Subject: Mobile block-laying robot for our walling crews

Hello,

We put up aerated-concrete partition walls for builders, and we design, build and repair our own site equipment. Lifting blocks all day wears our people out. We want a mobile block-laying robot: a driven carrier that brings its own blocks, with a robot arm that sets them on the wall. The crew looks after the mortar. We expect to build 40 a year.

The blocks are 600 x 200 x 300 mm, laid 300 high, and weigh up to 22 kg. We want at least 20 on board. The arm must lay every course from the slab to a top edge of 2.2 m.

The machine has to pass a 1.6 m wide opening and fit a 2.8 m long lift platform. Empty, it may weigh 1,000 kg at most. It must turn on the spot and travel sideways along a wall. Our slabs slope by up to 3 degrees, and it has to stand level and steady while it lays.

Our site power is 48 V, and one charge should last seven hours of laying. The air is full of cement dust and there is splashing water, so the arm's joints need IP54.

If power or the supply to the gripper fails, the block must stay held for at least five minutes. The machine must stop by itself when somebody approaches from any side.

Our other tools have the flange ISO 9409-1-80-6-M8, and the arm should take them too. Our fitters must be able to change a battery, a damaged bumper or one joint of the arm on site with hand tools.

Regards,
Head of Equipment

# The design

**What the wall and the site ask for**

Two poses size the arm: stretched out level with a block, and reaching the top course. A 22 kg block weighs about 220 N. I check the wall with its middle 1.1 m from the carrier's centre line. The bin is rated for 4.9 kN.

**Fitting the blocks and the arm into 2.8 m**

In a single course, six abreast, 20 blocks need four rows, or 2,400 mm. An arm flange of 340 mm then leaves 60 mm for walls, bumpers and controls. A single row four courses high is short, but its top stands at about 1.8 m, well above the shoulder. I choose two courses of twelve. The bin is 1,348 mm long, the arm's deck takes the next 923 mm, and a narrow cabinet closes the other end. Batteries and controls lie below bin and deck on a tray 83 mm above the floor, which keeps the weight low.

**How long the arm must be**

The shoulder axis is 1,055 mm up. The tool hangs 359 mm below the wrist pitch axis and 188 mm beyond it. A top edge at 2.2 m therefore puts the wrist 912 mm out and 1,504 mm up, which needs links of at least 1,759 mm together. I take 1,060 + 930 = 1,990 mm. At the same distance they reach 1,055 + √(1,990² − 912²) − 359 = 2,465 mm. For the first course the wrist pitches about 90° of its permitted 100°.

**Turning the arm against its own weight**

At full stretch the block alone asks 220 N x 2.178 m = 479 N m of the shoulder. With the arm and tool I estimate 1,830 N m, still to be tested. A strain wave reducer of size 50 allows 866 N m on average, so it fails here. A cycloidal unit of 171:1 on a 14 N m motor gives 14 x 171 x 0.8 = 1,915 N m. The base uses the same unit.

On paper the strain wave unit does suit the elbow. I take 338 N of block and tool and 177 N of wrist at 1.118 m, and the whole 294 N forearm at 0.93 m. That makes 849 N m against 866. These weights are estimates, so the parts must be weighed before release. The wrist joints give 2.4 x 100 x 0.65 = 156 N m. With the block plumb, wrist pitch needs 515 N x 0.188 m = 97 N m.

Each joint has a spring-applied brake. The shoulder's holds 25 x 171 = 4,275 N m before losses.

The arm's tubes are aluminium 6061-T6. The upper one is 220 mm across with a 4 mm wall at its bored ends. There 1,830 N m makes about 13 MPa, and about three times that, 39 MPa, beside the pin holes. The alloy bears about 95 MPa in fatigue, so strength doesn't set the wall.

**Holding a block by its top**

Jaws can't lose a vacuum, but they need room between the blocks. With 15 mm fingers, six abreast take 6 x 200 + 7 x 15 = 1,305 mm. With 1 mm gaps they take 1,205 mm. I choose a suction bar that grips the top face.

Its foam pad has 39 cells of 32 mm diameter. At 180 mbar they hold 39 x 804 mm² x 0.018 MPa = 565 N, or 2.6 blocks. Each cell is fed through a 2.5 mm hole, so an uncovered cell leaks only a little. If the blower stops, a second pump on a separate 240 Wh battery holds 150 mbar. At 150 W that battery lasts 1.6 hours.

**Driving sideways, standing still**

Two steered wheels with two fixed ones can't take the carrier sideways, so all four steer, by 135° each way. Loaded, the machine weighs about 1,400 kg, or 3.4 kN a wheel on average; each is rated for 800 kg. The hub motors push with 4 x 70 / 0.125 = 2,240 N, and a 3° slope asks 720 N.

Four hard wheels rock on an uneven slab, so four jacks level the carrier before it lays. They have 115 mm of stroke left below the wheels' level. Over 1,930 mm that corrects 3.4°. With an empty bin, my weight budget of 780 kg x 9.81 x 0.47 m gives 3,600 N m against tipping sideways, about twice the arm's moment.

**A frame our fitters can weld**

The frame is S235 box tube, sawn and welded, with laser-cut plates. Two spines of 100 x 50 x 3 mm run the full length. Rubber strips under the blocks lie directly over cross tubes of 50 x 50 x 2 mm. The worst loaded one takes about 1,470 N over 1,157 mm, which makes 38 MPa against a yield strength of 235 MPa.

The steering bearing's seat and the steering motor's pilot are milled in one set-up on a loose wheel plate. The plate is then bolted to the frame, so welding can't spoil the gears' centre distance.

**Processes for forty machines**

Body panels are laser-cut and bent, which needs no tools of their own. Each robot has seven joint housings and seven caps, 280 of each a year. That is few for a die, and the shapes are hollow and finned, so they are sand cast in A356. Barrels get 1.5° of draft, and only seats, rims, holes and the wrist's flutes are milled. Flanges, cans and collars are turned. Motors, reducers, brakes, encoders, bearings, wheels, jacks, pumps and controllers are bought.

**Dust, cables and the hose**

A lip seal closes each driven joint and a gasket lies under each cap. Two filter fans keep the electrics bay above outside pressure. The bin drains outside that bay.

Power and bus cables run through the hollow joints, from board to board. The 30 mm vacuum hose can't pass the wrist's 26 mm bore, so it runs outside in clamps. That limits the base to 135° each way.

**Building and repairing it**

The frame is welded and painted first. Wheels and jacks go on from below, and electrics go in through the side openings before the doors are hung. Bin, cabinet, arm foot and deck follow, then the bumpers. The arm is built aside, joint by joint, and set on its foot as one. Its links are held by radial screws that can be reached from outside. Bumpers slide out with the bodywork on, and batteries come out at the doors.

**Against the brief**

The model that follows doesn't have the tool's catch yet, and that holds up its release.

- *40 a year:* met by the chosen processes.
- *Blocks:* met. There are 24 places; at the full 22 kg the bin's rating allows 22 blocks.
- *Slab to 2.2 m:* met by geometry, with 2.46 m at 1.1 m. Clearance of hose and links is to be tested.
- *Opening of 1.6 m:* met, 1.39 m with the pendant hung up.
- *Length of 2.8 m:* met, 2.52 m over screen and bumper.
- *1,000 kg empty:* met on paper. The pieces add up to about 899 kg, over my budget of 780 kg.
- *Turning and sideways travel:* met. They ask about 60° and 90° of steering, and the wheels have 135°.
- *3° slope:* the jacks' stroke is enough on an even slab, for 3.4° lengthwise and 3.1° along the diagonal. There 3° leaves only 2.5 mm for bumps and hollows; if your slabs have more, the jacks need a longer stroke. Steadiness is met on paper: with a full bin and the arm stretched out sideways, the nearest jack carries about 1,400 x 9.81 / 4 + 1,830 / 0.94 = 5,400 N. That is 400 N too much for a 5,000 N jack, so each is rated for 7,500 N.
- *48 V, seven hours:* 0.9 x 9.6 kWh / 1.2 kW = 7.2 hours, to be tested.
- *IP54 joints:* to be tested.
- *Five minutes' hold:* missed if the hose tears, otherwise to be tested. With three cells uncovered, 150 mbar holds 434 N, about the weight of two blocks. The tool needs a mechanical catch that holds the block without air or power, from where it clears its neighbours in the bin until it rests on the wall. The elbow has only (866 - 849) / 1.118 = 15 N to spare for it, so the arm's drives must be worked out again with its weight.
- *People on any side:* two scanners on opposite corners see 270° each; to be tested.
- *Tool flange:* met, with the force sensor taken off.
- *Repair on site:* to be tried with your fitters. A battery weighs 42 kg, too much to lift out by hand, and the sill in front of it stands 21 mm above the tray. Two aluminium packers of 25 mm under each battery hold it 4 mm above the sill's edge, so that it slides out level. The machine's kit needs a hand pallet truck and an 18 mm board for its forks, which aren't in the model yet. With the forks down at 85 mm the board lies at 103 mm, and it is raised to the battery's 108 mm at the door. The shoulder's reducer alone weighs 22 kg, so how the arm is held while a joint is changed must still be worked out.

Weak spots: there is one vacuum circuit and no mechanical catch yet, so a torn hose drops the block. Whether one circuit with the catch is allowed on a building site must be settled before use. The shoulder has only about 5% in hand and the elbow 2%. Laying accuracy isn't proven yet.

design.py (build123d, millimetres) builds the pieces and their assembly, and ends with product, the parts list, where each made piece names the folder of its shop programs. Its other words: bodies: what moves as one, the first standing still; joins: how the copies of a body hold; joints: a tree, each at 0 in the pose drawn; stops: copies that meet at the end of a range; couples: gears, screws, belts and cables; rolls: how it runs on the floor; cables: drawn only; order: each copy with the way it comes from, and how far; show: about six seconds of the product at work; along: threaded on before the wire is fixed; carries: the load of its use; yearly: how many are made in a year; spec: the ratings, loads, sizes and flows of such a product; drives: what moves each axis; tools: tool points with their payload. Part 1 of 5:

FILE: design.py
"""Mobile block-laying robot: a four-wheel-steered carrier with a block bin, a six-axis arm and a vacuum bar."""
import math
from collections import defaultdict
from contextlib import contextmanager
from types import SimpleNamespace as Sizes

from build123d import *


UP = (Align.CENTER, Align.CENTER, Align.MIN)
DOWN = (Align.CENTER, Align.CENTER, Align.MAX)
CUT = Mode.SUBTRACT
PITCH = {3: 0.5, 4: 0.7, 5: 0.8, 6: 1, 8: 1.25, 10: 1.5, 12: 1.75}  # ISO metric coarse
CLEAR = {3: 3.4, 4: 4.5, 5: 5.5, 6: 6.6, 8: 9, 10: 11, 12: 13.5}  # ISO 273 medium
LEAD = 0.8  # lead-in chamfer of bores and spigots
SLIP = 0.06  # play of a pilot, off the shaft
BOND = 0.08  # play of a bonded seat, off the shaft
SNUG, TIGHT = 0.02, 0.06  # play or grip of a bearing's or an encoder's ring; grip of a turned press fit

# ---------------------------------------------------------------- arm: pose and links
ARM_X, DECK_Z = 905, 820  # the base axis on the deck
YAW, LIFT = 4, 61  # the arm's plane off the centre line; the upper arm above level
UPPER_ARM, FOREARM = 1060, 930  # axis to axis
FOOT_H = 65  # deck to the base joint's seam
SEAM = 2  # running gap between two housings
CAP_SLANT, GASKET, GASKET_SET = 14, 1, 0.8  # the gasket is squeezed to GASKET_SET

# ---------------------------------------------------------------- arm: joint modules
# Motor side, measured from the reducer's input end
LARGE = Sizes(
    name="Large", bore=60, shaft=70, in_d=82, in_pcd=70, in_m=5, in_screw=16, in_deep=8,
    torque=14, motor_d=150, stack=40, coil=7.5, gap_d=116, rotor_bore=98, rim=3, slots=36, poles=42, stack_z=14,
    hub_t=9, hub_d=105, can_d=176, can_z=67, plate_pcd=164, plate_m=5, plate_screw=25, bearing=(90, 115, 13),
    brake_d=138, brake_h=28, brake_pcd=126, brake_m=4, brake_screw=35, brake_bore=88, flats=86.1, tail_d=86,
    tube_bearing=(50, 80, 10), tube_d=55, stub_d=51, tube_bore=45, ring_t=6, reader_d=112, reader_pcd=104, reader_screw=16,
    board_d=176, board_t=2, board_hole=52, post=45, cable_post=25, lead_d=4, lead_r=69, notch=12, core_d=7, bus_d=6,
    terminal=(56, 26), lug_l=28, lug_z=11, lug_w=12, motor_plug_h=24.4, motor_pitch=5.7,
    plugs={"centre bus": (-28, -46), "branch bus": (58, 0), "motor": (-52, 52), "brake": (-18, -76), "encoder": (22, -58)})
SMALL = Sizes(
    name="Small", bore=36, shaft=44, in_d=54, in_pcd=45, in_m=4, in_screw=10, in_deep=6,
    torque=2.4, motor_d=100, stack=15, coil=6, gap_d=75, rotor_bore=62, rim=2.5, slots=24, poles=28, stack_z=10,
    hub_t=5, hub_d=67, can_d=120, can_z=35, plate_pcd=110, plate_m=4, plate_screw=20, bearing=(60, 78, 10),
    brake_d=96, brake_h=14, brake_pcd=87, brake_m=3, brake_screw=20, brake_bore=59, flats=58.1, tail_d=58,
    tube_bearing=(30, 55, 9), tube_d=32, stub_d=29, tube_bore=26, ring_t=5, reader_d=80, reader_pcd=73, reader_screw=12,
    board_d=120, board_t=1.6, board_hole=30, post=30, cable_post=0, lead_d=2, lead_r=46, notch=8, core_d=4, bus_d=4,
    terminal=(38, 14), lug_l=18, lug_z=8, lug_w=8, motor_plug_h=16.5, motor_pitch=3.96,
    plugs={"centre bus": (-20, -27), "branch bus": (36, 0), "motor": (-37, 37), "brake": (-17, -50), "encoder": (17, -36)})
# The 48 V cores end in ring lugs that lie flat on two screw terminals, plus at +y and minus at -y: M5 for 85 A on a large board, M4 for 50 A on a small one
# The lugs of the way in and the way on share one screw, so that the arm's current passes no plug and no board; the lugs aren't drawn
PLUG_H, BUS_PITCH = {"bus": 8.8, "brake": 9.8, "encoder": 8}, 6  # mated heights of JST PHD, XH and PH; the motor's plug is a Molex Mega-Fit or a JST VH
# Reducer with its can and output flange, measured from its seat: cycloidal in base and shoulder, strain wave beyond
SIZE_240 = Sizes(
    name="Shoulder", input="input shaft", motor=LARGE, ratio=171, efficiency=0.8, average=2100, peak=3150, speed=60, od=240, flange_t=20, pcd=222, m=10, screw=45, body=198, depth=64,
    out_z=40, in_z=75, out_d=180, out_pcd=150, out_m=10, out_screw=30, dowel=8, can_t=10, pilot=206, ring=20,
    mouth=242, spigot=232, disc=16, land=11, socket=32, pin_m=8, pin_l=20, pins=12)
SIZE_50 = Sizes(
    name="Elbow", input="wave generator", size=50, motor=LARGE, ratio=100, efficiency=0.65, rated=611, average=866, peak=1274, speed=96, od=214, flange_t=18, pcd=198, m=8, screw=40, body=174, depth=48,
    out_z=35, in_z=57, out_d=148, out_pcd=116, out_m=10, out_screw=30, dowel=8, can_t=8, pilot=185, ring=18,
    mouth=216, spigot=206, disc=16, land=11, socket=32, pin_m=8, pin_l=20, pins=12)
SIZE_32 = Sizes(
    name="Wrist", input="wave generator", size=32, motor=SMALL, ratio=100, efficiency=0.65, rated=137, average=216, peak=333, speed=102, od=147, flange_t=11, pcd=132, m=5, screw=25, body=115, depth=32.5,
    out_z=25, in_z=39.5, out_d=97, out_pcd=72, out_m=5, out_screw=16, dowel=5, can_t=5, pilot=123, ring=12,
    mouth=148, spigot=135, disc=9, land=7, socket=18, pin_m=5, pin_l=16, pins=8)
# Housings: the barrel lies along z with the cap up, the branch along +x, the fins at -x; neck and branch reach to the middle of their seams
BASE = Sizes(name="Base", cap="Shoulder", unit=SIZE_240, mate=SIZE_240, r=136, neck_r=130, neck=170, branch=190, root_r=131, end_r=127, back=162,
             fin_z=-142, fin=10, wall=7, top=165, rim=108, cap_wall=5, cap_m=5, cap_edge=10)
SHOULDER = Sizes(**{**vars(BASE), "name": "Shoulder", "mate": SIZE_50, "end_r": 114})
ELBOW = Sizes(name="Elbow", cap="Elbow", unit=SIZE_50, mate=SIZE_50, r=122, neck_r=115, neck=160, branch=170, root_r=117, end_r=114, back=142,
              fin_z=-118, fin=9, wall=7, top=142, rim=94, cap_wall=5, cap_m=5, cap_edge=14)
WRIST = Sizes(name="Wrist", cap="Wrist", unit=SIZE_32, mate=SIZE_32, r=80, neck_r=79, neck=90, branch=98, root_r=77, end_r=75, back=94,
              fin_z=-52, fin=6, wall=5, top=92, rim=60, cap_wall=4, cap_m=4, cap_edge=6)
GROOVES, DRAFT = 6, 1.5  # the barrels' flanks have a sand casting's draft
CAP_GRIP = 9  # rim to the heads of a cap's screws
PLATE_BOSS, SPRING_GAP, READER_THREAD = 3, 1, 7.5
FLUTE_XS, FLUTE_ZS, FLUTE_W, FLUTE_DEEP = (-66, -50, -34, -18), (-46, 8), 4, 1.5  # short flutes on the flanks of a wrist housing
SCALLOP_D, SCALLOP_STEP, NECK_SCALLOPS, SCALLOP_L = 6, 15, range(105, 256, 15), 20  # they run on down the back of its neck, and round the tool flange
BRIDGE_AT, BRIDGE_W, BRIDGE_SHELF, BRIDGE_SCREWS, BRIDGE_GRIP, HEAT_PAD = 135, 44, (42, 66), (77, 15), 36, 1.2  # the heat bridge under a large board
FUSE_POLES, FUSE_H, FUSE_LUG = (12, 44), 12, 2  # the wrist's fuse on the elbow's cable plate, from its screw
PLUG_PEG = (8.18, -5.62)  # the peg of a Molex Mega-Fit 2 x 3 header, from the middle of its pins

# ---------------------------------------------------------------- arm: foot, tubes and tool
FOOT_D, FOOT_FLANGE, FOOT_PCD, FOOT_T, FOOT_PILOT, PEDESTAL_Z = 256, 340, 300, 20, 200, 780
UPPER_TUBE, FORE_TUBE, TUBE_WALL = 220, 160, 5
COLLAR, LAP, LAP_PLAY, LAP_WALL = 22, 44, 0.2, 4  # a collar's length in view, its bonded length in the tube, and the tube's wall where it is bored for it
LAP_PINS, LAP_PIN = 4, (8, 14)  # solid pins, pressed into reamed holes wet with the lap's adhesive, clock each lap and shut their holes; flush and painted over
ADAPTOR_D, ADAPTOR_T, ADAPTOR_OUT = 178, 12, 42  # the forearm's root in the elbow housing
UPPER_TUBE_L = UPPER_ARM - SHOULDER.branch - ELBOW.branch - 2 * COLLAR
FORE_TUBE_L = FOREARM - ELBOW.neck - ADAPTOR_OUT - WRIST.branch - COLLAR
CLAMP_W, CLAMP_FOOT, CLAMP_SCREWS, CABLE_EYE, CABLE_SLOT = 36, 10, (30, 46), 25, 6  # a hose clamp stands at each end of a tube, with its foot inward
UPPER_EYE, FORE_EYE, HOSE_D, TOOL_CABLE_D = 142, 160, 30, 7  # the eyes' distance from the tube's axis; the hose has no corrugations
FLANGE_H, SENSOR_D, SENSOR_H, SPACER_D, SPACER_H, SPACER_PCD = 32, 114, 30, 90, 135, 77
TOOL_PLATE = (300, 150, 10)
TOOL_SCREWS = [(x, y) for x in (-40, 40, 130) for y in (-65, 65)]
BAR_L, BAR_W, BAR_H, BAR_TOP, BAR_WALL, BAR_CAP, PAD_T = 552, 160, 50, 7, 4, 8, 12
BAR_PORTS = [(y, z) for y in (-73, 73) for z in (8, 42)]  # screw ports in the section
SUCKERS = [(40 * i, 40 * j) for i in range(-6, 7) for j in (-1, 0, 1)]
CUFF = 24  # how deep the hose sits in the cuff at each end
VALVE_X, SWITCH_X, INLET_X, GAUGE_X = -102, 80, 222, 258
CAMERA_SCREWS, CAMERA_GRIP, CAMERA_H = [(-20, 60), (20, 60)], 12, 46  # behind the spacer
IO_MODULE, IO_SCREWS, IO_LUG = (32, 36, 36), (-22, 22), 3  # on the tool plate, inside the spacer
LEAD_PORT_Z, LEAD_PORT_D, TOOL_LEAD_D, TOOL_LEAD_XS = -70, 14, 4, (-3, 3)  # the way out of the spacer for the leads of valve and switch
BLOCK = (600, 200, 300)

# ---------------------------------------------------------------- carrier
HALF_W, END_X, SKIN, BEND_R = 630, 1200, 1.5, 2
TUBE, TUBE_T, BEARER_T, SPINE_H, SPINE_T = 50, 2.5, 2, 100, 3  # frame tubes
SIDE_Y = HALF_W - SKIN - TUBE / 2
TRAY_Z, TRAY_T, BEAM_Z, FLOOR_Z = 80, 3, 350, 588  # undersides of tray, cross beams and bin floor
SPINE_Y, INNER_X, OUTER_X = 190, 535, 900
END_RAIL_X, END_RAIL_Y = END_X - SKIN - TUBE / 2, 390
PEDESTAL, PEDESTAL_T, PEDESTAL_LEGS = (400, 460), 20, 150
SILL_T, SILL_TOP, ARCH_Z, BAND_Z, BELT_Z, DOOR_X, DOOR_Z = 3, 225, 175, 420, 565, 508, 107
RING_X, RING_D, SCREW_ZS, END_SCREWS = 698, 112, (440, 552), ((280, 552), (SPINE_Y, 440))
LIP_Z, LIP_T, SLOT_H, BRACKET_T, BUMPER_X, BUMPER_Y = 400, 35, 90, 8, 928, 400
ARM_CORNER, BIN_CORNER = ((925, HALF_W), (END_X, 550)), ((1125, HALF_W), (END_X, 555))  # facets in plan
BUMPER_WALL = ((945, 598), (1180, 425))
# Two scanners on one diagonal, each on the line of an end and outside rings and hinges, see 270 degrees
SCANNER_AT, SCANNER_D, SCANNER_NOSE, SCANNER_SCREWS, SCAN_H = (END_X, HALF_W + 14), 80, 42, 44, 22  # the beam runs SCAN_H over the lower lip, under the buttons' heads
BUMPER_INSERT = Sizes(d=11, length=20, flange=20, t=2)  # the bumpers' screws come from below
BIN_X, BIN_Z, FLOOR_T, BIN_RIM, BIN_LIP, BIN_FOOT, BIN_SCREW_Y = (-1073, 275), 1050, 1.5, 20, 11, 50, 595
BIN_SCREWS, RUNNER_XS, RUNNER_T, ROW_XS = (-860, -330, 200), (-900, -535, -270, 0), 18, (-742, -130)
DRAINS, DRAIN_D = [(-1000, -110), (-1000, 110)], 20  # the bin is a welded tub, and drains clear of the electrics
CABINET_X, CABINET_Z, HEAD_X, HEAD_Z, CABINET_FACET = BIN_X[0], 1195, -1262, (1009, 1042), ((-1100, HALF_W), 21)
CABINET_SCREWS = [(y, z) for y in (-585, 585) for z in (660, 990)]
HATCH, HATCH_Z, COMPUTER_X, STAND_W, STAND_T = (700, 200), 712, -1090, 40, 5  # the cabinet's opening behind the cowl, and the computer on its stands
DECK_X, BEVEL_Z, BEVEL_X, BEVEL_Y, FOOT_RING = 277, 765, 1140, 550, 390
DECK_BEARERS, CLEAT, CLEAT_XS, CLEAT_Y = (DECK_X + TUBE / 2, 600), (60, 40, 3), (400, 780), 200
SEAL_W, SEAL_T, SEAL_Z, SEAL_PROUD = 20, 3, 595, 4  # sponge tape between bin and deck
WHEEL_X, WHEEL_Y, WHEEL_D, WHEEL_W, STEER_RANGE = 770, 450, 250, 80, 135
WHEEL_PLATE_T, SLEW_SEAT, STEER_PILOT, SLEW = 10, 1.5, 70, Sizes(d=90, od=210, b=25, pitch=147.5, inner_pcd=112, outer_pcd=187)
PLATE_PLAY, PLATE_BOLTS = 0.5, [(x, y) for x in (INNER_X, OUTER_X) for y in (245, 562)]  # a wheel plate is bolted under two cross beams
PLATE_WINDOW, PLATE_RECESS = ((-205, -150), (-140, 60)), ((-205, 100), -190)  # cut out of it for lightness
MODULE, GEAR_TEETH, PINION_TEETH, GEAR_W, BACKLASH, STEER_SHAFT = 3, 72, 18, 18, 0.25, 22
FORK_Z, FORK_T, CROWN_D, CROWN_DOWELS, CHEEK_T, DROP_OUT = 284, 10, 186, 150, 8, 14
HUB_W, HUB_D, HUB_PCD, AXLE_SHIM, CABLE_BRIDGE_Z, CABLE_BRIDGE_T = 100, 76, 56, 2, 262, 3
JACK_AT, JACK_STROKE, JACK_CLEAR, JACK_FLANGE_T, JACK_MOTOR, JACK_D = (965, 470), 250, 135, 12, 65, 58  # the levelling jacks, drawn in; 115 of their stroke is left to level with
BULKHEAD_X, FAN_Z, FAN_CUT, FAN_SCREWS, FAN_DEEP = 545, 220, 125, 136, 45  # the ends of the electrics bay
ENTRY_AT, ENTRY_CUT, ENTRY_PITCH, EXHAUST_Z, DECK_PLAY = (215, 470), 66, 20, 560, 1.5  # the ways through its upper bulkheads, and their gap to the deck
TANK_AT, TANK_D, TANK_L, TANK_RAIL_YS, TANK_FEET, TANK_PORT_YS = (410, -40, 696), 200, 930, (-420, 120), 230, (370, -265)  # the vacuum reservoir under the deck
GUARD_HALF, GUARD_YS, GUARD_Z, GUARD_FLANGE, GUARD_FLANGE_YS, GUARD_HOLE = 120, (-175, 120), 288, 22, (-155, 95), 190  # the cover of the steering gears
STEER_OFFSET = MODULE * (GEAR_TEETH + PINION_TEETH) / 2
SLEW_Z = BEAM_Z - WHEEL_PLATE_T + SLEW_SEAT - SLEW.b
HINGE_AT, HINGE_ZS, HINGE_SCREWS, DOOR_OPEN, LATCH_AT, PENDANT_PORT = (510, -638), (180, 470), (-14, 14), 110, (-470, 335), (-425, 556)
HOSE_HOLE, CABLE_HOLE = 40, 22  # for grommets; a cable's plug passes its hole, and a split grommet follows
EYE_AT, EYE_T, RING_T, TRIM_T, PANE_T, GUARD_T, WALL_T, RUNNER_W = (838, 148), 10, 5, 1, 2, 4, 20, 60
RANGER_X, RANGER_LEAD, WALL_PORT, HOSE_PORT, CABLE_PORT = 654, 213, 52, (485, 480), (522, 520)
PENDANT_AT, HANGER_WIRE, HANGER_SPAN = (-975, -HALF_W - 8, 800), 4, 44


# ================================================================ features that many pieces share
def sin(a):
    return math.sin(math.radians(a))


def cos(a):
    return math.cos(math.radians(a))


def tan(a):
    return math.tan(math.radians(a))


def circle_of(d, count, start=0):
    """Points (x, y) on a pitch circle."""
    return [(d / 2 * cos(start + 360 * k / count), d / 2 * sin(start + 360 * k / count)) for k in range(count)]


def turned(profile):
    """A body of revolution about z from (diameter, z) or (diameter, z, chamfer) corners."""
    corners, points = [Vector(p[0] / 2, p[1]) for p in profile], []
    for k, (p, here) in enumerate(zip(profile, corners)):
        beside = (corners[k - 1], corners[(k + 1) % len(corners)])
        points += [here + (other - here).normalized() * p[2] for other in beside] if len(p) > 2 else [here]
    with BuildPart(mode=Mode.PRIVATE) as body:
        with BuildSketch(Plane.XZ):
            with BuildLine():
                Polyline(*points, close=True)
            make_face()
        revolve(axis=Axis.Z)
    return body.part


def ring(outer, inner, z0, z1):
    return turned([(inner, z0), (outer, z0), (outer, z1), (inner, z1)])


def outline(points):
    """A face from (x, y) or (x, y, corner radius) corners."""
    with BuildSketch(mode=Mode.PRIVATE) as shape:
        with BuildLine():
            Polyline(*[p[:2] for p in points], close=True)
        make_face()
        for p in points:
            if len(p) > 2:
                fillet(shape.vertices().sort_by_distance((p[0], p[1], 0))[0], p[2])
    face = shape.face()
    return face if face.normal_at().Z > 0 else -face


def prism(points, plane, start, end):
    """An outline on a plane, drawn out along its normal."""
    return Solid.extrude(plane.offset(start) * outline(points), plane.z_dir * (end - start))


def block(x0, x1, y0, y1, z0, z1):
    return Solid.make_box(abs(x1 - x0), abs(y1 - y0), abs(z1 - z0), Plane((min(x0, x1), min(y0, y1), min(z0, z1))))


def facing(at, normal):
    """A place whose z looks along the normal."""
    return Plane(at, z_dir=normal).location


def holes(places, d, deep, tapped=False):
    """Holes into the piece being built, down the -z of each place. A blind tapped hole runs on at its core size under the thread."""
    profile = [(0, 0), (d, 0), (d, -deep), (0, -deep)]
    if tapped:
        core, end = round(d - PITCH[d] + 0.01, 1), -deep - 2 * PITCH[d]
        profile[3:] = [(core, -deep), (core, end), (0, end - 0.3 * core)]
    with Locations(*places):
        add(turned(profile), mode=CUT)


def countersinks(places, m, deep):
    """Clearance holes for ISO 10642 screws whose heads lie flush with each place."""
    head = 2.24 * m + 0.1
    with Locations(*[p * Rot(0, 0, 30) for p in places]):
        add(turned([(0, 2), (head + 4, 2), (CLEAR[m], (CLEAR[m] - head) / 2), (CLEAR[m], -deep), (0, -deep)]), mode=CUT)


def on_circle(d, count, z, start=0, way=1):
    """Places on a pitch circle that look up (way 1) or down (-1)."""
    return [facing((x, y, z), (0, 0, way)) for x, y in circle_of(d, count, start)]


def round_about(d, count, z):
    """Places round a cylinder that look outward, half a step off the x axis."""
    return [facing((x, y, z), (x, y, 0)) for x, y in circle_of(d, count, 180 / count)]


def rod(d, start, end):
    return Solid.make_cylinder(d / 2, (Vector(end) - Vector(start)).length, Plane(start, z_dir=Vector(end) - Vector(start)))


def slab(width, height, corner, plane, start, end, at=(0, 0)):
    """A rectangle with round corners on a plane, drawn out along its normal."""
    return prism([(at[0] + i * width / 2, at[1] + j * height / 2, corner) for i, j in ((-1, -1), (1, -1), (1, 1), (-1, 1))], plane, start, end)


def folded(panels, inward, t=SKIN, r=BEND_R):
    """Sheet metal from flat panels, given by their corners on the outside. Where two panels share an edge it is bent; inward points into the first one."""
    panels = [[Vector(p) for p in panel] for panel in panels]
    sides = lambda panel: list(zip(panel, panel[1:] + panel[:1]))
    normal = lambda panel: sum((a.cross(b) for a, b in sides(panel)), Vector()).normalized()

    def shared(one, other):
        for i, (a, b) in enumerate(sides(one)):
            way = (b - a).normalized()
            for j, (c, d) in enumerate(sides(other)):
                low, high = sorted(((c - a).dot(way), (d - a).dot(way)))
                if max((c - a).cross(way).length, (d - a).cross(way).length) < 1e-3 and min(high, (b - a).length) - max(low, 0) > 1:
                    return i, j, (d - c).dot(way) > 0

    if normal(panels[0]).dot(Vector(inward)) > 0:
        panels[0].reverse()
    bends, setback = [], defaultdict(float)
    for k in range(1, len(panels)):
        parent = next(n for n in range(k) if shared(panels[n], panels[k]))
        if shared(panels[parent], panels[k])[2]:
            panels[k].reverse()
        i, j, _ = shared(panels[parent], panels[k])
        a, b = sides(panels[parent])[i]
        angle = -normal(panels[parent]).get_signed_angle(normal(panels[k]), a - b)
        setback[parent, i] = setback[k, j] = (r + t * (angle > 0)) * tan(abs(angle) / 2)
        bends.append((parent, i, k, j, angle))
    flats = []
    for k, panel in enumerate(panels):
        n, lines = normal(panel), []
        for i, (a, b) in enumerate(sides(panel)):
            way = (b - a).normalized()
            lines.append((a + n.cross(way) * setback[k, i], way))
        flats.append([p + u * ((q - p).cross(v).dot(n) / u.cross(v).dot(n)) for (p, u), (q, v) in zip(lines[-1:] + lines, lines)])
    with BuildPart(mode=Mode.PRIVATE) as sheet:
        for panel in flats:
            extrude(Face(Wire.make_polygon(panel)), t, dir=-normal(panel))
        for parent, i, k, j, angle in bends:
            (a, b), n = sides(flats[parent])[i], normal(flats[parent])
            way = (b - a).normalized()
            low, high = sorted((p - a).dot(way) for p in sides(flats[k])[j])
            a, b = a + way * max(low, 0), a + way * min(high, (b - a).length)
            axis = Axis(a - n * (r + t), way) if angle > 0 else Axis(a + n * r, -way)
            revolve(Face(Wire.make_polygon([a, b, b - n * t, a - n * t])), axis, abs(angle))
    return sheet.part


# ================================================================ standard parts
HEADS = {"ISO4762": {3: (5.5, 3), 4: (7, 4), 5: (8.5, 5), 6: (10, 6), 8: (13, 8), 10: (16, 10), 12: (18, 12)}, "ISO7380": {4: (7.6, 2.2), 5: (9.5, 2.75), 6: (10.5, 3.3)}}
KEYS = {3: 2.5, 4: 3, 5: 4, 6: 5, 8: 6, 10: 8, 12: 10}


def make_screw(standard, m, length):
    shank = [(0, -length), (m, -length, 0.1 * m)]
    if standard == "ISO4026":
        top, head, key = 0, [(m, 0)], m / 2
    elif standard == "ISO10642":
        top, head, key = 0, [(m, -0.62 * m), (2.24 * m, 0)], 0.62 * m
    else:
        d, top = HEADS[standard][m]
        head = [(m, 0), (d, 0), (d, top, 0.1 * m)] if standard == "ISO4762" else [(m, 0), (d, 0), (d, 0.2 * top), (0.8 * d, 0.7 * top), (0.45 * d, top)]
        key = KEYS[m] if standard == "ISO4762" else 0.6 * m
    with BuildPart() as screw:
        add(turned([*shank, *head, (0, top)]))
        with BuildSketch(Plane.XY.offset(top)):
            RegularPolygon(key / 2, 6, major_radius=False)
        extrude(amount=-0.35 * m, mode=CUT)
    return screw.part


def make_dowel(d, length):
    return turned([(0, 0), (d, 0, 0.1 * d), (d, length, 0.1 * d), (0, length)])


def make_standoff(m, length):
    """Hexagon standoff with a stud of STUDS[m] below z = 0 and a thread in its top."""
    with BuildPart() as post:
        with BuildSketch():
            RegularPolygon(0.8 * m + 0.3, 6, major_radius=False)
        extrude(amount=length)
        Cylinder(m / 2, STUDS[m], align=DOWN)
        holes([Pos(0, 0, length)], m, 2.5 * m)
    return post.part


STUDS = {4: 8, 5: 8, 6: 10}
RIVET_NUTS = {5: (7, 13), 6: (9, 14), 8: (11, 17)}  # hole and length; the head is 2 wider
NUT_THREAD = {5: 6, 6: 6, 8: 9}  # at the far end


def rivet_nut_holes(places, m, deep):
    """Countersunk holes in a thin wall, in which the nuts' heads lie flush."""
    d = RIVET_NUTS[m][0]
    with Locations(*[p * Rot(0, 0, 30) for p in places]):
        add(turned([(0, 1), (d + 4, 1), (d, -1), (d, -deep), (0, -deep)]), mode=CUT)


def make_rivet_nut(m):
    """Drawn as it goes in, without the collar that setting folds up behind the wall"""
    d, length = RIVET_NUTS[m]
    return turned([(m, -length), (d, -length, 0.4), (d, -1), (d + 2, 0), (m + 0.6, 0), (m + 0.6, NUT_THREAD[m] - length), (m, NUT_THREAD[m] - length)])


def make_clinch_nut():
    return turned([(5, -0.9), (6.4, -0.9), (6.4, 0), (8.7, 0), (8.7, 2), (5, 2)])


def bearing_ring(size, outer):
    """A ring of a ball bearing; the balls are drawn as a ridge on the inner ring."""
    d, od, b = size
    low, high, pitch, ball = d + 0.27 * (od - d), od - 0.27 * (od - d), (d + od) / 2, 0.28 * b
    if outer:
        return turned([(high, 0), (od, 0, 0.3), (od, b, 0.3), (high, b), (high, b / 2 + ball), (high + 2, b / 2), (high, b / 2 - ball)])
    return turned([(d, 0, 0.3), (low, 0), (low, b / 2 - ball), (pitch, b / 2 - ball), (high + 1.9, b / 2), (pitch, b / 2 + ball), (low, b / 2 + ball), (low, b), (d, b, 0.3)])


# ================================================================ arm: housings and caps
def seat_z(h):
    """The housing's face for the motor can's flange."""
    return -h.neck + SEAM / 2 + h.unit.land + h.unit.out_z + h.unit.can_t


def socket_plane(h):
    """The branch's seam, with z pointing out of the branch."""
    return Plane((h.branch, 0, 0), x_dir=(0, 0, 1), z_dir=(1, 0, 0))


def rim_plane(h, lift=0):
    """The slanted face between housing and cap, lowest over the fins."""
    return Plane((0, 0, h.rim), x_dir=(cos(CAP_SLANT), 0, sin(CAP_SLANT)), z_dir=(-sin(CAP_SLANT), 0, cos(CAP_SLANT))).offset(lift)


def beyond(plane):
    return plane * block(-400, 400, -400, 400, 0, 400)


def plan(h, side=0, back=0, stretch=1):
    """Section of a barrel: round toward the branch, squared off under the fins; side and back shrink it, stretch lays it on the slant."""
    r, x, corner = h.r - side, (back - h.back) * stretch, 0.68 * h.r - side
    touch = (-r * sin(DRAFT), r * cos(DRAFT))
    far = (x, touch[1] - (touch[0] - x) * tan(DRAFT))
    with BuildSketch(mode=Mode.PRIVATE) as shape:
        with BuildLine():
            ThreePointArc((touch[0], -touch[1]), (r * stretch, 0), touch)
            FilletPolyline(touch, far, (far[0], -far[1]), (touch[0], -touch[1]), radius=corner)
        make_face()
    return shape.face()


def upright(face, z0, z1):
    return Solid.extrude(Pos(0, 0, z0) * face, (0, 0, z1 - z0))


def grooves(h, z0, z1):
    """The gaps between the cooling fins."""
    corner, wide, gaps = 0.68 * h.r, 0.045 * h.r, []
    for k in range(GROOVES):
        y = (k - (GROOVES - 1) / 2) * 0.21 * h.r
        round_off = max(abs(y) - (h.r - h.back * tan(DRAFT) - corner), 0)
        floor = -h.back + corner - math.sqrt(corner ** 2 - round_off ** 2) + h.fin
        flare = wide + (floor + h.back + 2) * tan(4)
        gaps.append(prism([(-h.back - 2, y - flare), (floor, y - wide, wide * 0.8), (floor, y + wide, wide * 0.8), (-h.back - 2, y + flare)], Plane.XY, z0, z1))
    return gaps


def cap_screws(h):
    """Where the four screws of a cap stand, seen along the barrel"""
    front, corner = h.r - h.wall - h.cap_m, 0.68 * h.r - h.wall
    rear = (corner + h.wall + h.fin - h.back - (corner - h.cap_m) * cos(62), h.r - h.wall - h.back * tan(DRAFT) - corner + (corner - h.cap_m) * sin(62))
    return [(round(x), side * round(y)) for x, y in ((front * cos(38), front * sin(38)), rear) for side in (1, -1)]


def rim_z(h, x):
    return h.rim + x * tan(CAP_SLANT)


def pin_places(h):
    """Heads of the radial screws that hold the next link in the branch, flush and painted over"""
    inset = SEAM / 2 + h.mate.socket / 2
    r = h.end_r + (h.root_r - h.end_r) * inset / h.branch - 1
    return [socket_plane(h).location * p for p in round_about(2 * r, h.mate.pins, -inset)]


def flare(h, low, top, wall=0):
    """The round neck and the cone by which it widens under the fins."""
    neck, z = 2 * (h.neck_r - wall), h.fin_z + wall
    return turned([(0, low), (neck, low), (neck, z), (3.2 * h.r, z + 0.2 * h.r), (3.2 * h.r, top + 1), (0, top + 1)])


def housing_skin(h, top, stock=0):
    """Outside of a housing up to the height top, with stock on the neck's and the branch's ends."""
    low, end = -h.neck + SEAM / 2 - stock, h.branch - SEAM / 2 + stock
    with BuildPart(mode=Mode.PRIVATE) as skin:
        add(upright(plan(h), low, top))
        add(flare(h, low, top), mode=Mode.INTERSECT)
        add(grooves(h, h.fin_z, top + 1), mode=CUT)
        with Locations(Plane.YZ):
            add(turned([(0, 0), (2 * h.root_r, 0), (2 * (h.root_r + (h.end_r - h.root_r) * end / h.branch), end), (0, end)]))
    return skin.part


def housing_room(h, top, stock=0, reach=1):
    """Inside of a housing, with stock in the bores; it runs out by reach at the neck and the branch."""
    u, low, seat = h.unit, -h.neck + SEAM / 2, seat_z(h)
    end, shoulder = h.branch - SEAM / 2, h.mate.spigot - 8
    with BuildPart(mode=Mode.PRIVATE) as room:
        add(upright(plan(h, h.wall, h.wall + h.fin), h.fin_z, top))
        add(flare(h, low, top, h.wall), mode=Mode.INTERSECT)
        with Locations(Plane.YZ):
            add(turned([(0, 0), (2 * (h.root_r - h.wall), 0), (shoulder, end - h.mate.socket - 4), (shoulder, end + reach), (0, end + reach)]))
        add(turned([(0, low), (u.mouth + 2 * h.wall, low), (u.mouth + 2 * h.wall, seat + u.ring, 3), (0, seat + u.ring)]), mode=CUT)
        for x, y in cap_screws(h):  # bosses for the cap
            with Locations((x, y, rim_z(h, x) - 5 * h.cap_m)):
                add(turned([(0, -2 * h.cap_m), (3.6 * h.cap_m, 0), (3.6 * h.cap_m, 200), (0, 200)]), mode=CUT)
        add(turned([(0, low - reach), (u.mouth - 2 * stock, low - reach), (u.mouth - 2 * stock, seat - stock), (u.pilot - 2 * stock, seat - stock), (u.pilot - 2 * stock, seat + u.ring + 1), (0, seat + u.ring + 1)]))
    return room.part


def housing(h):
    u, low, seat, spigot = h.unit, -h.neck + SEAM / 2, seat_z(h), h.mate.spigot
    with BuildPart() as part:
        add(housing_skin(h, h.top))
        add(housing_room(h, h.top + 1), mode=CUT)
        add(beyond(rim_plane(h)), mode=CUT)
        for d, z in ((u.mouth, low), (u.pilot, seat)):  # lead-ins for the seal and the can
            add(turned([(0, z), (d + 2 * LEAD, z), (d, z + LEAD), (0, z + LEAD)]), mode=CUT)
        with Locations(socket_plane(h).offset(-SEAM / 2)):
            add(turned([(0, 0), (spigot + 2 * LEAD, 0), (spigot, -LEAD), (spigot, -h.mate.socket), (0, -h.mate.socket)]), mode=CUT)
        holes(on_circle(u.pcd, 12, seat, 15, -1), u.m, u.ring + 1)
        countersinks(pin_places(h), h.mate.pin_m, h.end_r - spigot / 2 + 3)
        spots = [Pos(x, y, rim_z(h, x) - 2) for x, y in cap_screws(h)]
        holes([p * Pos(0, 0, 5) for p in spots], 8, 5)
        holes(spots, h.cap_m, 2.6 * h.cap_m, tapped=True)
    return part.part


def make_base_housing():
    return housing(BASE)


def make_shoulder_housing():
    return housing(SHOULDER)


def make_elbow_housing():
    return housing(ELBOW)


def flute_floor(x):
    """How far the floor of a flute lies from the middle of a wrist housing."""
    h, corner = WRIST, 0.68 * WRIST.r
    round_off = max(corner - h.back - x, 0)
    return round(h.r + max(x, corner - h.back) * tan(DRAFT) - corner + math.sqrt(corner ** 2 - round_off ** 2) - FLUTE_DEEP, 1)


def scallop_spots(d, angles):
    """Centres of the half-round flutes on a cylinder."""
    r = (d + SCALLOP_D) / 2 - FLUTE_DEEP
    return [(r * cos(a), r * sin(a)) for a in angles]


def scallops(d, angles, z0, z1):
    return [rod(SCALLOP_D, (x, y, z0), (x, y, z1)) for x, y in scallop_spots(d, angles)]


def make_wrist_housing():
    """Its flutes lie across the casting's pull, and are milled."""
    with BuildPart() as part:
        add(housing(WRIST))
        with BuildSketch(*[Plane((x, way * flute_floor(x), sum(FLUTE_ZS) / 2), x_dir=(0, 0, 1), z_dir=(0, way, 0)) for x in FLUTE_XS for way in (-1, 1)]):
            SlotCenterToCenter(FLUTE_ZS[1] - FLUTE_ZS[0], FLUTE_W)
        extrude(amount=WRIST.wall, mode=CUT)
        add(scallops(2 * WRIST.neck_r, NECK_SCALLOPS, -WRIST.neck, SEAM / 2 - WRIST.neck + SCALLOP_L), mode=CUT)
    return part.part


def cap_skin(h, low):
    """Outside of a cap down to the height low; its top falls a little from the middle, as draft."""
    with BuildPart(mode=Mode.PRIVATE) as skin:
        add(upright(plan(h), low, h.top))
        fillet(skin.faces().sort_by(Axis.Z)[-1].edges(), h.cap_edge)
        add(prism([(-200, h.top - 4), (0, h.top - 0.3), (200, h.top - 4), (200, h.top + 9), (-200, h.top + 9)], Plane.XZ, -200, 200), mode=CUT)
        add(grooves(h, low - 1, h.top + 1), mode=CUT)
    return skin.part


def cap_room(h, low):
    with BuildPart(mode=Mode.PRIVATE) as room:
        add(upright(plan(h, h.wall, h.wall + h.fin), low, h.top - h.cap_wall - 2))
        fillet(room.faces().sort_by(Axis.Z)[-1].edges(), 3)
        with Locations(*[(x, y, low) for x, y in cap_screws(h)]):  # bosses
            Cylinder(1.7 * h.cap_m, 300, align=UP, mode=CUT)
    return room.part


def cap(h):
    with BuildPart() as part:
        add(cap_skin(h, 0))
        add(cap_room(h, -1), mode=CUT)
        add(beyond(rim_plane(h, GASKET_SET)), mode=Mode.INTERSECT)
        heads = [Pos(x, y, rim_z(h, x) + CAP_GRIP) for x, y in cap_screws(h)]
        holes(heads, CLEAR[h.cap_m], 20)
        with Locations(*heads):
            Cylinder(h.cap_m * 0.9 + 0.5, 120, align=UP, mode=CUT)
    return part.part


def make_shoulder_cap():
    return cap(BASE)


def make_elbow_cap():
    return cap(ELBOW)


def make_wrist_cap():
    return cap(WRIST)


def cap_gasket(h):
    stretch = 1 / cos(CAP_SLANT)
    with BuildPart() as gasket:
        with BuildSketch():
            add(plan(h, 0.5, h.fin + 0.5, stretch))
            add(plan(h, h.wall, h.wall + h.fin, stretch), mode=CUT)
            with Locations(*[(x * stretch, y) for x, y in cap_screws(h)]):
                Circle(1.7 * h.cap_m)
                Circle(h.cap_m / 2 + 1, mode=CUT)
        extrude(amount=GASKET, dir=(0, 0, 1))
    return gasket.part


def make_shoulder_gasket():
    return cap_gasket(BASE)


def make_elbow_gasket():
    return cap_gasket(ELBOW)


def make_wrist_gasket():
    return cap_gasket(WRIST)


# ================================================================ arm: the inside of a joint
def plate_top(m):
    return m.can_z + m.bearing[2] + SPRING_GAP


def ring_z(m):
    """Where both encoder rings seat."""
    return plate_top(m) + m.brake_h + 1


def board_z(m):
    return plate_top(m) + m.post


def output_holes(u):
    return on_circle(u.out_pcd, 12, -u.out_z, 15, -1)


def input_holes(u):
    return on_circle(u.motor.in_pcd, 6, u.in_z)


def reader_holes(m):
    return on_circle(m.reader_pcd, 2, m.brake_h)


def make_reducer_case(u):
    m, low = u.motor, 1 - u.out_z
    with BuildPart() as case:
        add(turned([(m.shaft + 0.2, -2), (u.out_d + 0.2, -2), (u.out_d + 0.2, low), (u.body, low, LEAD), (u.body, -u.flange_t), (u.od, -u.flange_t), (u.od, 0),
                    (u.body - 0.04, 0), (u.body - 0.04, u.depth, LEAD), (m.shaft + 0.2, u.depth)]))
        holes(on_circle(u.pcd, 12, 0, 15), CLEAR[u.m], u.flange_t)
    return case.part


def make_reducer_output(u):
    """The inner ring of the unit's crossed roller bearing, with a recess for the flange's pilot."""
    shaft = u.motor.shaft
    with BuildPart() as output:
        add(turned([(shaft + 0.2, -2.1), (shaft + 0.2, 3 - u.out_z), (shaft + 10, 3 - u.out_z), (shaft + 10, -u.out_z, 0.5), (u.out_d, -u.out_z, 0.5), (u.out_d, -2.1)]))
        holes(output_holes(u), u.out_m, u.out_screw - u.disc + 2)
        holes([facing((u.out_pcd / 2, 0, -u.out_z), (0, 0, -1))], u.dowel, u.dowel)
    return output.part


def make_reducer_input(u):
    m = u.motor
    with BuildPart() as shaft:
        add(turned([(m.bore, 4 - u.out_z), (m.shaft, 4 - u.out_z), (m.shaft, u.depth + 0.1), (m.in_d - 0.04, u.depth + 0.1), (m.in_d - 0.04, u.in_z, 0.5), (m.bore, u.in_z)]))
        holes(input_holes(u), m.in_m, m.in_deep)
    return shaft.part


def make_stator(m):
    with BuildPart() as stack:
        add(ring(m.motor_d, m.gap_d, 0, m.stack))
        with PolarLocations(m.gap_d / 2, m.slots):
            Box(2.4, 1.2, m.stack, align=UP, mode=CUT)
    return stack.part


def make_windings(m):
    outer, inner = m.motor_d - 2 * m.rim, m.gap_d + 2.6
    with BuildPart() as coils:
        for z, way in ((0, -1), (m.stack, 1)):
            add(turned([(inner, z), (outer, z), (outer, z + way * m.coil, 2), (inner, z + way * m.coil, 2)]))
    return coils.part


def make_magnet_ring(m):
    with BuildPart() as rotor:
        add(ring(m.gap_d - 1.2, m.rotor_bore, -2, m.stack + 2))
        with Locations((0, 0, -2)), PolarLocations(m.gap_d / 2, m.poles):
            Box(6, 0.5, m.stack + 4, align=UP, mode=CUT)
    return rotor.part


def motor_can(u):
    m = u.motor
    top, stator, ledge, step = u.in_z + m.can_z, u.in_z + m.stack_z, m.motor_d - 2 * m.rim + 2, u.depth + 7
    with BuildPart() as can:
        add(turned([(u.body, 0, LEAD), (u.od, 0, 0.5), (u.od, u.can_t), (u.pilot - SLIP, u.can_t), (u.pilot - SLIP, step, LEAD), (m.can_d, step), (m.can_d, top, 0.5),
                    (m.motor_d + 0.05, top, LEAD), (m.motor_d + 0.05, stator), (ledge, stator), (ledge, u.depth + 1), (u.body, u.depth + 1)]))
        holes(on_circle(u.pcd, 12, 0, 15, -1), CLEAR[u.m], u.can_t)
        holes(on_circle(m.plate_pcd, 4, top, 20), m.plate_m, 3 * m.plate_m, tapped=True)
    return can.part


def make_shoulder_motor_can():
    return motor_can(SIZE_240)


def make_elbow_motor_can():
    return motor_can(SIZE_50)


def make_wrist_motor_can():
    return motor_can(SIZE_32)


def rotor_shaft_blank(m):
    """Seats, from the reducer up: magnet ring, bearing, brake hub, encoder ring; the wire tube's bearing sits in its end."""
    d, _, b = m.bearing
    _, bore, wide = m.tube_bearing
    tail, end = ring_z(m), ring_z(m) + m.ring_t
    with BuildPart() as shaft:
        add(turned([(m.in_d, -4, 0.5), (m.hub_d, -4, 0.5), (m.hub_d, m.stack_z - 2), (m.rotor_bore - BOND, m.stack_z - 2), (m.rotor_bore - BOND, m.can_z, 0.5),
                    (d + 0.02, m.can_z), (d + 0.02, m.can_z + b - 0.5, 0.2), (m.brake_bore - BOND, m.can_z + b - 0.5), (m.brake_bore - BOND, tail, 0.2),
                    (m.tail_d - SNUG, tail), (m.tail_d - SNUG, end, 0.3), (bore - SNUG, end, 0.3), (bore - SNUG, tail - wide), (bore - 1, tail - wide), (bore - 1, m.hub_t),
                    (m.bore, m.hub_t), (m.bore, 0), (m.in_d, 0)]))
    return shaft.part


def flats_z(m):
    return m.can_z + m.bearing[2]


def rotor_shaft(m):
    with BuildPart() as shaft:
        add(rotor_shaft_blank(m))
        for way in (-1, 1):  # two flats drive the brake's hub, which floats on them
            add(block(*sorted((way * m.flats / 2, way * m.brake_bore)), -20, 20, flats_z(m), ring_z(m) + 1), mode=CUT)
        holes(on_circle(m.in_pcd, 6, m.hub_t), CLEAR[m.in_m], m.hub_t)
    return shaft.part


def make_large_rotor_shaft():
    return rotor_shaft(LARGE)


def make_small_rotor_shaft():
    return rotor_shaft(SMALL)


def lead_notch(m, way, z0, z1):
    """A notch on the y axis, open to the rim, into which a lead is laid with its plug on."""
    with BuildPart(mode=Mode.PRIVATE) as notch:
        with BuildSketch(Plane.XY.offset(z0)):
            SlotCenterPoint((0, way * m.can_d / 2), (0, way * m.lead_r), m.notch)
        extrude(amount=z1 - z0)
    return notch.part


def bridge_screws(z):
    r, half = BRIDGE_SCREWS
    return [Pos(r, y, z) for y in (-half, half)]


def rear_plate_blank(m):
    """The rotor bearing's outer ring floats in its bore, clear of the ledge, so that the wave spring preloads it."""
    od, top, boss, ledge = m.bearing[1] + SNUG, plate_top(m), m.can_z - PLATE_BOSS, m.can_z - 0.5
    return turned([(m.bearing[1] - 5, boss), (m.motor_d, boss, 0.5), (m.motor_d, m.can_z), (m.can_d, m.can_z), (m.can_d, top, 0.5), (od, top, 0.5), (od, ledge), (m.bearing[1] - 5, ledge)])


def rear_plate(m):
    top, boss = plate_top(m), m.can_z - PLATE_BOSS
    with BuildPart() as plate:
        add(rear_plate_blank(m))
        holes(on_circle(m.plate_pcd, 4, top, 20), CLEAR[m.plate_m], top - m.can_z)
        holes(on_circle(m.plate_pcd, 3, top, 60), 4, top - m.can_z)
        holes(on_circle(m.brake_pcd, 3, top, 30), m.brake_m, top - boss)
        add(lead_notch(m, 1, boss, top), mode=CUT)
        if m is LARGE:
            holes([Rot(0, 0, BRIDGE_AT) * p for p in bridge_screws(top)], 4, top - m.can_z)
    return plate.part


def make_large_rear_plate():
    return rear_plate(LARGE)


def make_small_rear_plate():
    return rear_plate(SMALL)


def make_wave_spring(m):
    """Four waves of strip, 3 high when free; each crest is drawn 0.1 into what it presses on."""
    od, strip = m.bearing[1], 0.5
    wave = lambda lift: [(od * k / 16, lift - 0.1 + (SPRING_GAP + 0.2 - strip) * (1 + cos(45 * k)) / 2) for k in range(-9, 10)]
    with BuildPart() as spring:
        with BuildSketch(Plane.XZ):
            with BuildLine():
                under, over = Spline(*wave(0)), Spline(*wave(strip))
                Line(under @ 0, over @ 0)
                Line(under @ 1, over @ 1)
            make_face()
        extrude(amount=od, both=True)
        add(ring(od - 0.5, od - 5, -1, 3), mode=Mode.INTERSECT)
    return spring.part


def make_brake_body(m):
    """Counter plate, armature and coil of a spring-applied brake, round the room for its disc; a notch lets the motor's leads by."""
    bore, room = m.brake_bore + 8, m.brake_pcd - 2 * m.brake_m
    with BuildPart() as body:
        add(turned([(bore + 4, 0), (m.brake_d, 0), (m.brake_d, m.brake_h, 0.5), (bore, m.brake_h), (bore, 6.1), (room, 6.1), (room, 2.9), (bore + 4, 2.9)]))
        holes(on_circle(m.brake_pcd, 3, m.brake_h, 30), CLEAR[m.brake_m], m.brake_h)
        holes(reader_holes(m), 3, READER_THREAD)
        add(lead_notch(m, 1, 0, m.brake_h), mode=CUT)
    return body.part


def make_brake_disc(m):
    """It slides on the shaft's flats, and so finds its own place between armature and counter plate."""
    hub, disc = m.brake_bore + 6, m.brake_pcd - 2 * m.brake_m - 2
    with BuildPart() as part:
        add(turned([(0, 0), (hub, 0), (hub, 3), (disc, 3), (disc, 6), (hub, 6), (hub, m.brake_h - 4), (0, m.brake_h - 4)]))
        with BuildSketch():
            Circle(m.brake_bore / 2)
            Rectangle(m.flats + SLIP, hub, mode=Mode.INTERSECT)
        extrude(amount=m.brake_h, both=True, mode=CUT)
    return part.part


def make_rotor_encoder_ring(m):
    return ring(m.tail_d + 7, m.tail_d, 0, m.ring_t)


def make_output_encoder_ring(m):
    """Its bore is H7; like the rotor's ring it slips on, and is bonded with retaining compound."""
    return ring(m.tube_bearing[0] + 6, m.tube_bearing[0], 0, m.ring_t)


def make_encoder_reader(m):
    """One board on two posts, with a read head over each ring for the drive, and a third over the output's ring for the safety controller."""
    low = m.ring_t + 1.5
    with BuildPart() as reader:
        add(ring(m.reader_d, m.tube_bore + 2, low, low + 2.5))
        with PolarLocations(m.reader_pcd / 2, 2):
            Cylinder(3, low, align=UP)
        holes(on_circle(m.reader_pcd, 2, low + 2.5), CLEAR[3], low + 2.5)
    return reader.part


def drive_board(m):
    with BuildPart() as board:
        add(ring(m.board_d, m.board_hole, 0, m.board_t))
        holes(on_circle(m.plate_pcd, 3, m.board_t, 60), 4.3, m.board_t)
        add([lead_notch(m, way, 0, m.board_t) for way in (-1, 1)], mode=CUT)  # ways for the leads of motor, brake and encoder
        if m is LARGE:
            holes([Pos(*m.plugs["motor"], m.board_t) * Rot(0, 0, 45) * Pos(*PLUG_PEG)], 1.8, m.board_t)
    return board.part


def make_large_drive_board():
    return drive_board(LARGE)


def make_small_drive_board():
    return drive_board(SMALL)


def make_cable_plate():
    """A three-armed plate over the board, to which the harness is tied."""
    m = LARGE
    with BuildPart() as plate:
        with BuildSketch():
            Circle(40)
            with PolarLocations(m.plate_pcd / 4, 3, 60):
                SlotCenterToCenter(m.plate_pcd / 2, 14)
            Circle(m.board_hole / 2, mode=CUT)
            with PolarLocations(33, 6, 30):
                Rectangle(3, 6, mode=CUT)
        extrude(amount=SKIN)
        holes(on_circle(m.plate_pcd, 3, SKIN, 60), CLEAR[4], SKIN)
    return plate.part


def bridge_section():
    """A leg on the rear plate, and a shelf that reaches over brake and reader to the underside of the power stage."""
    m, (inner, outer) = LARGE, BRIDGE_SHELF
    leg, rim, top = m.brake_d / 2 + 1, m.can_d / 2 - 4, m.post - 1
    return [(leg, 0), (rim, 0), (rim, top - 3), (outer + 2, top - 3), (outer, top), (inner, top), (inner, top - 5), (m.reader_d / 2 + 2, top - 5), (m.reader_d / 2 + 6, top - 11), (leg, top - 11)]


def make_heat_bridge():
    """Takes the 15 W of a large board's transistors and shunts to the rear plate, and so by the can to the finned housing."""
    with BuildPart() as bridge:
        add(prism(bridge_section(), Plane.XZ, -BRIDGE_W / 2, BRIDGE_W / 2))
        holes(bridge_screws(BRIDGE_GRIP), CLEAR[4], BRIDGE_GRIP)
        holes(bridge_screws(LARGE.post), 8, LARGE.post - BRIDGE_GRIP)
    return bridge.part


def make_heat_pad():
    """Drawn free; the board squeezes it to 1."""
    return block(*BRIDGE_SHELF, -BRIDGE_W / 2, BRIDGE_W / 2, 0, HEAT_PAD)


def make_wrist_fuse():
    """A blade fuse in a holder with one lug."""
    with BuildPart() as holder:
        add(slab(20, 14, 5, Plane.XY, 0, FUSE_LUG, (3, 0)))
        add(slab(FUSE_POLES[1] - FUSE_POLES[0] + 8, 16, 2, Plane.XY, 0, FUSE_H, (sum(FUSE_POLES) / 2, 0)))
        add(slab(11, 4, 1, Plane.XY, FUSE_H, FUSE_H + 5, (sum(FUSE_POLES) / 2, 0)))
        holes([Pos(0, 0, FUSE_LUG)], CLEAR[4], FUSE_LUG)
    return holder.part


def seam_z(u):
    """The middle of the gap between a housing's neck and the next link."""
    return -u.out_z - u.land - SEAM / 2

def output_flange(u):
    face, inside, end, shaft = -u.out_z, -u.out_z - u.disc, seam_z(u) - SEAM / 2 - u.socket, u.motor.shaft
    rim, tube = u.spigot - 3 * u.pin_m, u.motor.stub_d
    with BuildPart() as flange:
        add(turned([(tube, face + 2.5, 0.5), (shaft + 10 - SLIP, face + 2.5, 0.5), (shaft + 10 - SLIP, face), (u.spigot - SLIP, face, LEAD), (u.spigot - SLIP, end, LEAD),
                    (rim, end), (rim, inside), (tube, inside)]))
        holes(on_circle(u.out_pcd, 12, face, 15), CLEAR[u.out_m], u.disc)
        holes([Pos(u.out_pcd / 2, 0, face)], u.dowel + 0.1, u.disc)
        holes(round_about(u.spigot, u.pins, end + u.socket / 2), u.pin_m, 2 * u.pin_m)
    return flange.part


def make_shoulder_output_flange():
    return output_flange(SIZE_240)


def make_elbow_output_flange():
    return output_flange(SIZE_50)


def make_wrist_output_flange():
    return output_flange(SIZE_32)


def wire_tube(u):
    """Pressed into the output flange up to its shoulder; its far end slips into its bearing."""
    m = u.motor
    low, neck, tail = -u.out_z - u.disc, 2.5 - u.out_z, u.in_z + ring_z(m)
    seat, shoulder, stub = m.tube_bearing[0] - SNUG, tail - m.tube_bearing[2], m.stub_d + TIGHT
    with BuildPart() as tube:
        add(turned([(m.tube_bore, low), (stub, low, 0.4), (stub, neck), (m.tube_d, neck), (m.tube_d, shoulder), (seat, shoulder), (seat, tail + m.ring_t, 0.4), (m.tube_bore, tail + m.ring_t)]))
    return tube.part


def make_shoulder_wire_tube():
    return wire_tube(SIZE_240)


def make_elbow_wire_tube():
    return wire_tube(SIZE_50)


def make_wrist_wire_tube():
    return wire_tube(SIZE_32)


def make_lip_seal(u):
    """Drawn free: 0.3 over its bore, and its lip 1 under the flange."""
    wide, od = u.land - 2.5, u.mouth + 0.3
    return turned([(od, 0), (od, wide, 0.4), (u.mouth - 3, wide), (u.mouth - 3, 2), (u.spigot + 2, wide), (u.spigot - 1, wide - 0.5), (u.spigot + 2, 0)])


# ================================================================ arm: foot, tubes and hose clamps
def foot_pins():
    return round_about(FOOT_D - 2, SIZE_240.pins, -SEAM / 2 - SIZE_240.socket / 2)


def make_foot():
    """Its origin is the base joint's seam; the flange lies under the deck."""
    u, top, low = SIZE_240, -SEAM / 2, PEDESTAL_Z - DECK_Z - FOOT_H
    with BuildPart() as foot:
        add(turned([(180, low - 5), (FOOT_PILOT - 0.4, low - 5, LEAD), (FOOT_PILOT - 0.4, low), (FOOT_FLANGE, low, 1), (FOOT_FLANGE, low + FOOT_T, 1), (FOOT_D, low + FOOT_T, 3),
                    (FOOT_D, top, LEAD), (u.spigot, top, LEAD), (u.spigot, top - u.socket), (u.spigot - 8, top - u.socket), (u.spigot - 8, low + FOOT_T, 3), (180, low + FOOT_T)]))
        holes(on_circle(FOOT_PCD, 8, low + FOOT_T, 22.5), CLEAR[12], FOOT_T)
        holes([Pos(FOOT_PCD / 2, 0, low + FOOT_T)], 10.1, FOOT_T)
        countersinks(foot_pins(), u.pin_m, 14)
    return foot.part


def lap_pins(tube_d, z):
    return round_about(tube_d, LAP_PINS, z)


def collar(u, seam_d, tube_d):
    """Joins a tube to a branch; its origin is their seam, and the tube lies toward +z."""
    end, lap, rim = -SEAM / 2 - u.socket, tube_d - 2 * LAP_WALL - LAP_PLAY, u.spigot - 3 * u.pin_m
    middle = [(seam_d, SEAM / 2, LEAD), (seam_d, 10), (tube_d, COLLAR)] if seam_d > tube_d else [(seam_d, SEAM / 2, LEAD), (tube_d, 14), (tube_d, COLLAR)]
    with BuildPart() as part:
        add(turned([(rim, end), (u.spigot - SLIP, end, LEAD), (u.spigot - SLIP, SEAM / 2), *middle, (lap, COLLAR), (lap, COLLAR + LAP, LEAD), (lap - 10, COLLAR + LAP), (lap - 10, 14), (rim, 2)]))
        holes(lap_pins(tube_d, COLLAR + LAP / 2), LAP_PIN[0], LAP_PIN[1])
        holes(round_about(u.spigot, u.pins, end + u.socket / 2), u.pin_m, 2 * u.pin_m)
    return part.part


def make_upper_arm_collar():
    return collar(SIZE_50, 2 * ELBOW.end_r, UPPER_TUBE)


def make_forearm_collar():
    return collar(SIZE_32, 2 * WRIST.end_r, FORE_TUBE)


def clamp_seats(length):
    """Where the two hose clamps stand on a tube, on its +x side."""
    return [Pos(0, 0, CLAMP_W / 2), Pos(0, 0, length - CLAMP_W / 2) * Rot(180, 0, 0)]


def clamp_screws(r):
    return [facing((r, 0, z), (1, 0, 0)) for z in CLAMP_SCREWS]


def tube_pins(d, length):
    return lap_pins(d, LAP / 2) + lap_pins(d, length - LAP / 2)


def arm_tube(d, length):
    """Both ends are bored true for their collars."""
    bore, raw, deep = d - 2 * LAP_WALL, d - 2 * TUBE_WALL, LAP + 1
    with BuildPart() as tube:
        add(turned([(d, 0), (d, length), (bore, length, LEAD), (bore, length - deep), (raw, length - deep), (raw, deep), (bore, deep), (bore, 0, LEAD)]))
        holes([seat * p for seat in clamp_seats(length) for p in clamp_screws(d / 2)], 5, TUBE_WALL + 1)
        holes(tube_pins(d, length), LAP_PIN[0], TUBE_WALL)
    return tube.part


def make_upper_arm_tube():
    return arm_tube(UPPER_TUBE, UPPER_TUBE_L)


def make_forearm_tube():
    return arm_tube(FORE_TUBE, FORE_TUBE_L)


def make_forearm_root():
    """Bolts to the elbow housing's seat (z = 0) in place of a drive."""
    u, lap = SIZE_50, FORE_TUBE - 2 * LAP_WALL - LAP_PLAY
    end = -ELBOW.neck - ADAPTOR_OUT - seat_z(ELBOW)
    with BuildPart() as root:
        add(turned([(160, 5), (u.pilot - SLIP, 5, LEAD), (u.pilot - SLIP, 0), (u.od, 0, 0.5), (u.od, -ADAPTOR_T, 0.5), (ADAPTOR_D, -ADAPTOR_T), (ADAPTOR_D, end + 8), (FORE_TUBE, end),
                    (lap, end), (lap, end - LAP, LEAD), (lap - 10, end - LAP), (lap - 10, end + 8), (160, end + 20)]))
        holes(on_circle(u.pcd, 12, 0, 15), CLEAR[u.m], ADAPTOR_T)
        holes(lap_pins(FORE_TUBE, end - LAP / 2), LAP_PIN[0], LAP_PIN[1])
    return root.part


def make_forearm_ring():
    """Closes the elbow housing's neck (z = 0) over the root's screws."""
    mouth, bore = SIZE_50.mouth - BOND, ADAPTOR_D + 0.3
    with BuildPart() as part:
        add(turned([(bore, 8), (mouth, 8, LEAD), (mouth, 0), (2 * ELBOW.neck_r - 6, 0), (2 * ELBOW.neck_r - 6, -8), (bore + 22, -20), (bore, -20, 0.5)]))
    return part.part


def hose_clamp(d, eye):
    """A post on a tube along z, with an eye for the hose and, on either side, a slotted one into which the tool cable is pushed."""
    half = [(d / 2 - 8, 22), (eye - 24, 22), (eye - 12, 34), (eye + 21, 34, 14)]
    with BuildPart() as post:
        add(prism(half + [(p[0], -p[1], *p[2:]) for p in reversed(half)], Plane.XY, -CLAMP_W / 2, CLAMP_W / 2))
        add(block(d / 2 - 8, d / 2 + CLAMP_FOOT, -14, 14, 0, CLAMP_SCREWS[1] + 8))
        Cylinder(d / 2, 200, mode=CUT)
        holes([Pos(eye, 0, CLAMP_W / 2)], HOSE_D + 3, CLAMP_W)
        holes([Pos(eye, way * CABLE_EYE, CLAMP_W / 2) for way in (-1, 1)], TOOL_CABLE_D + 3, CLAMP_W)
        add([block(eye - CABLE_SLOT / 2, eye + CABLE_SLOT / 2, way * CABLE_EYE, way * 2 * CABLE_EYE, -CLAMP_W / 2, CLAMP_W / 2) for way in (-1, 1)], mode=CUT)
        holes(clamp_screws(d / 2 + CLAMP_FOOT), CLEAR[5], CLAMP_FOOT + 2)
    return post.part


def make_upper_arm_clamp():
    return hose_clamp(UPPER_TUBE, UPPER_EYE)


def make_forearm_clamp():
    return hose_clamp(FORE_TUBE, FORE_EYE)


def grommet(bore, hole, lip, wall, barb=None):
    """For a hole in a wall that lies under z = 0; a push-in grommet has a smaller barb behind."""
    barb = barb or lip
    return turned([(bore, 2), (lip, 2, 0.5), (lip, 0), (hole, 0), (hole, -wall), (barb, -wall), (barb, -wall - 2, 0.5), (bore, -wall - 2)])


def make_hose_grommet():
    return grommet(32, HOSE_HOLE, 48, SKIN)


def make_cable_grommet():
    return grommet(8, CABLE_HOLE, CABLE_HOLE + 6, SKIN, CABLE_HOLE + 2)


def make_rail_grommet():
    return grommet(8, CABLE_HOLE, CABLE_HOLE + 6, TUBE_T, CABLE_HOLE + 2)


# ================================================================ tool
def flange_pins():
    return round_about(2 * WRIST.end_r - 2, SIZE_32.pins, -SEAM / 2 - SIZE_32.socket / 2)


def make_tool_flange():
    """Its face is ISO 9409-1-80-6-M8; its origin is the last joint's seam."""
    u, top = SIZE_32, -SEAM / 2
    with BuildPart() as flange:
        add(turned([(50, -FLANGE_H, 0.5), (2 * WRIST.end_r, -FLANGE_H, 3), (2 * WRIST.end_r, top, 0.5), (u.spigot, top, LEAD), (u.spigot, top - u.socket), (50, top - u.socket)]))
        holes(on_circle(80, 6, -FLANGE_H, 30, -1), 8, FLANGE_H)
        holes(on_circle(80, 1, -FLANGE_H, 0, -1), 8, FLANGE_H)  # reamed for the dowel
        countersinks(flange_pins(), u.pin_m, 10)
        add(scallops(2 * WRIST.end_r, range(0, 360, SCALLOP_STEP), -FLANGE_H, SCALLOP_L - FLANGE_H), mode=CUT)
    return flange.part


def sensor_holes():
    return on_circle(50, 4, -SENSOR_H, 45, -1)
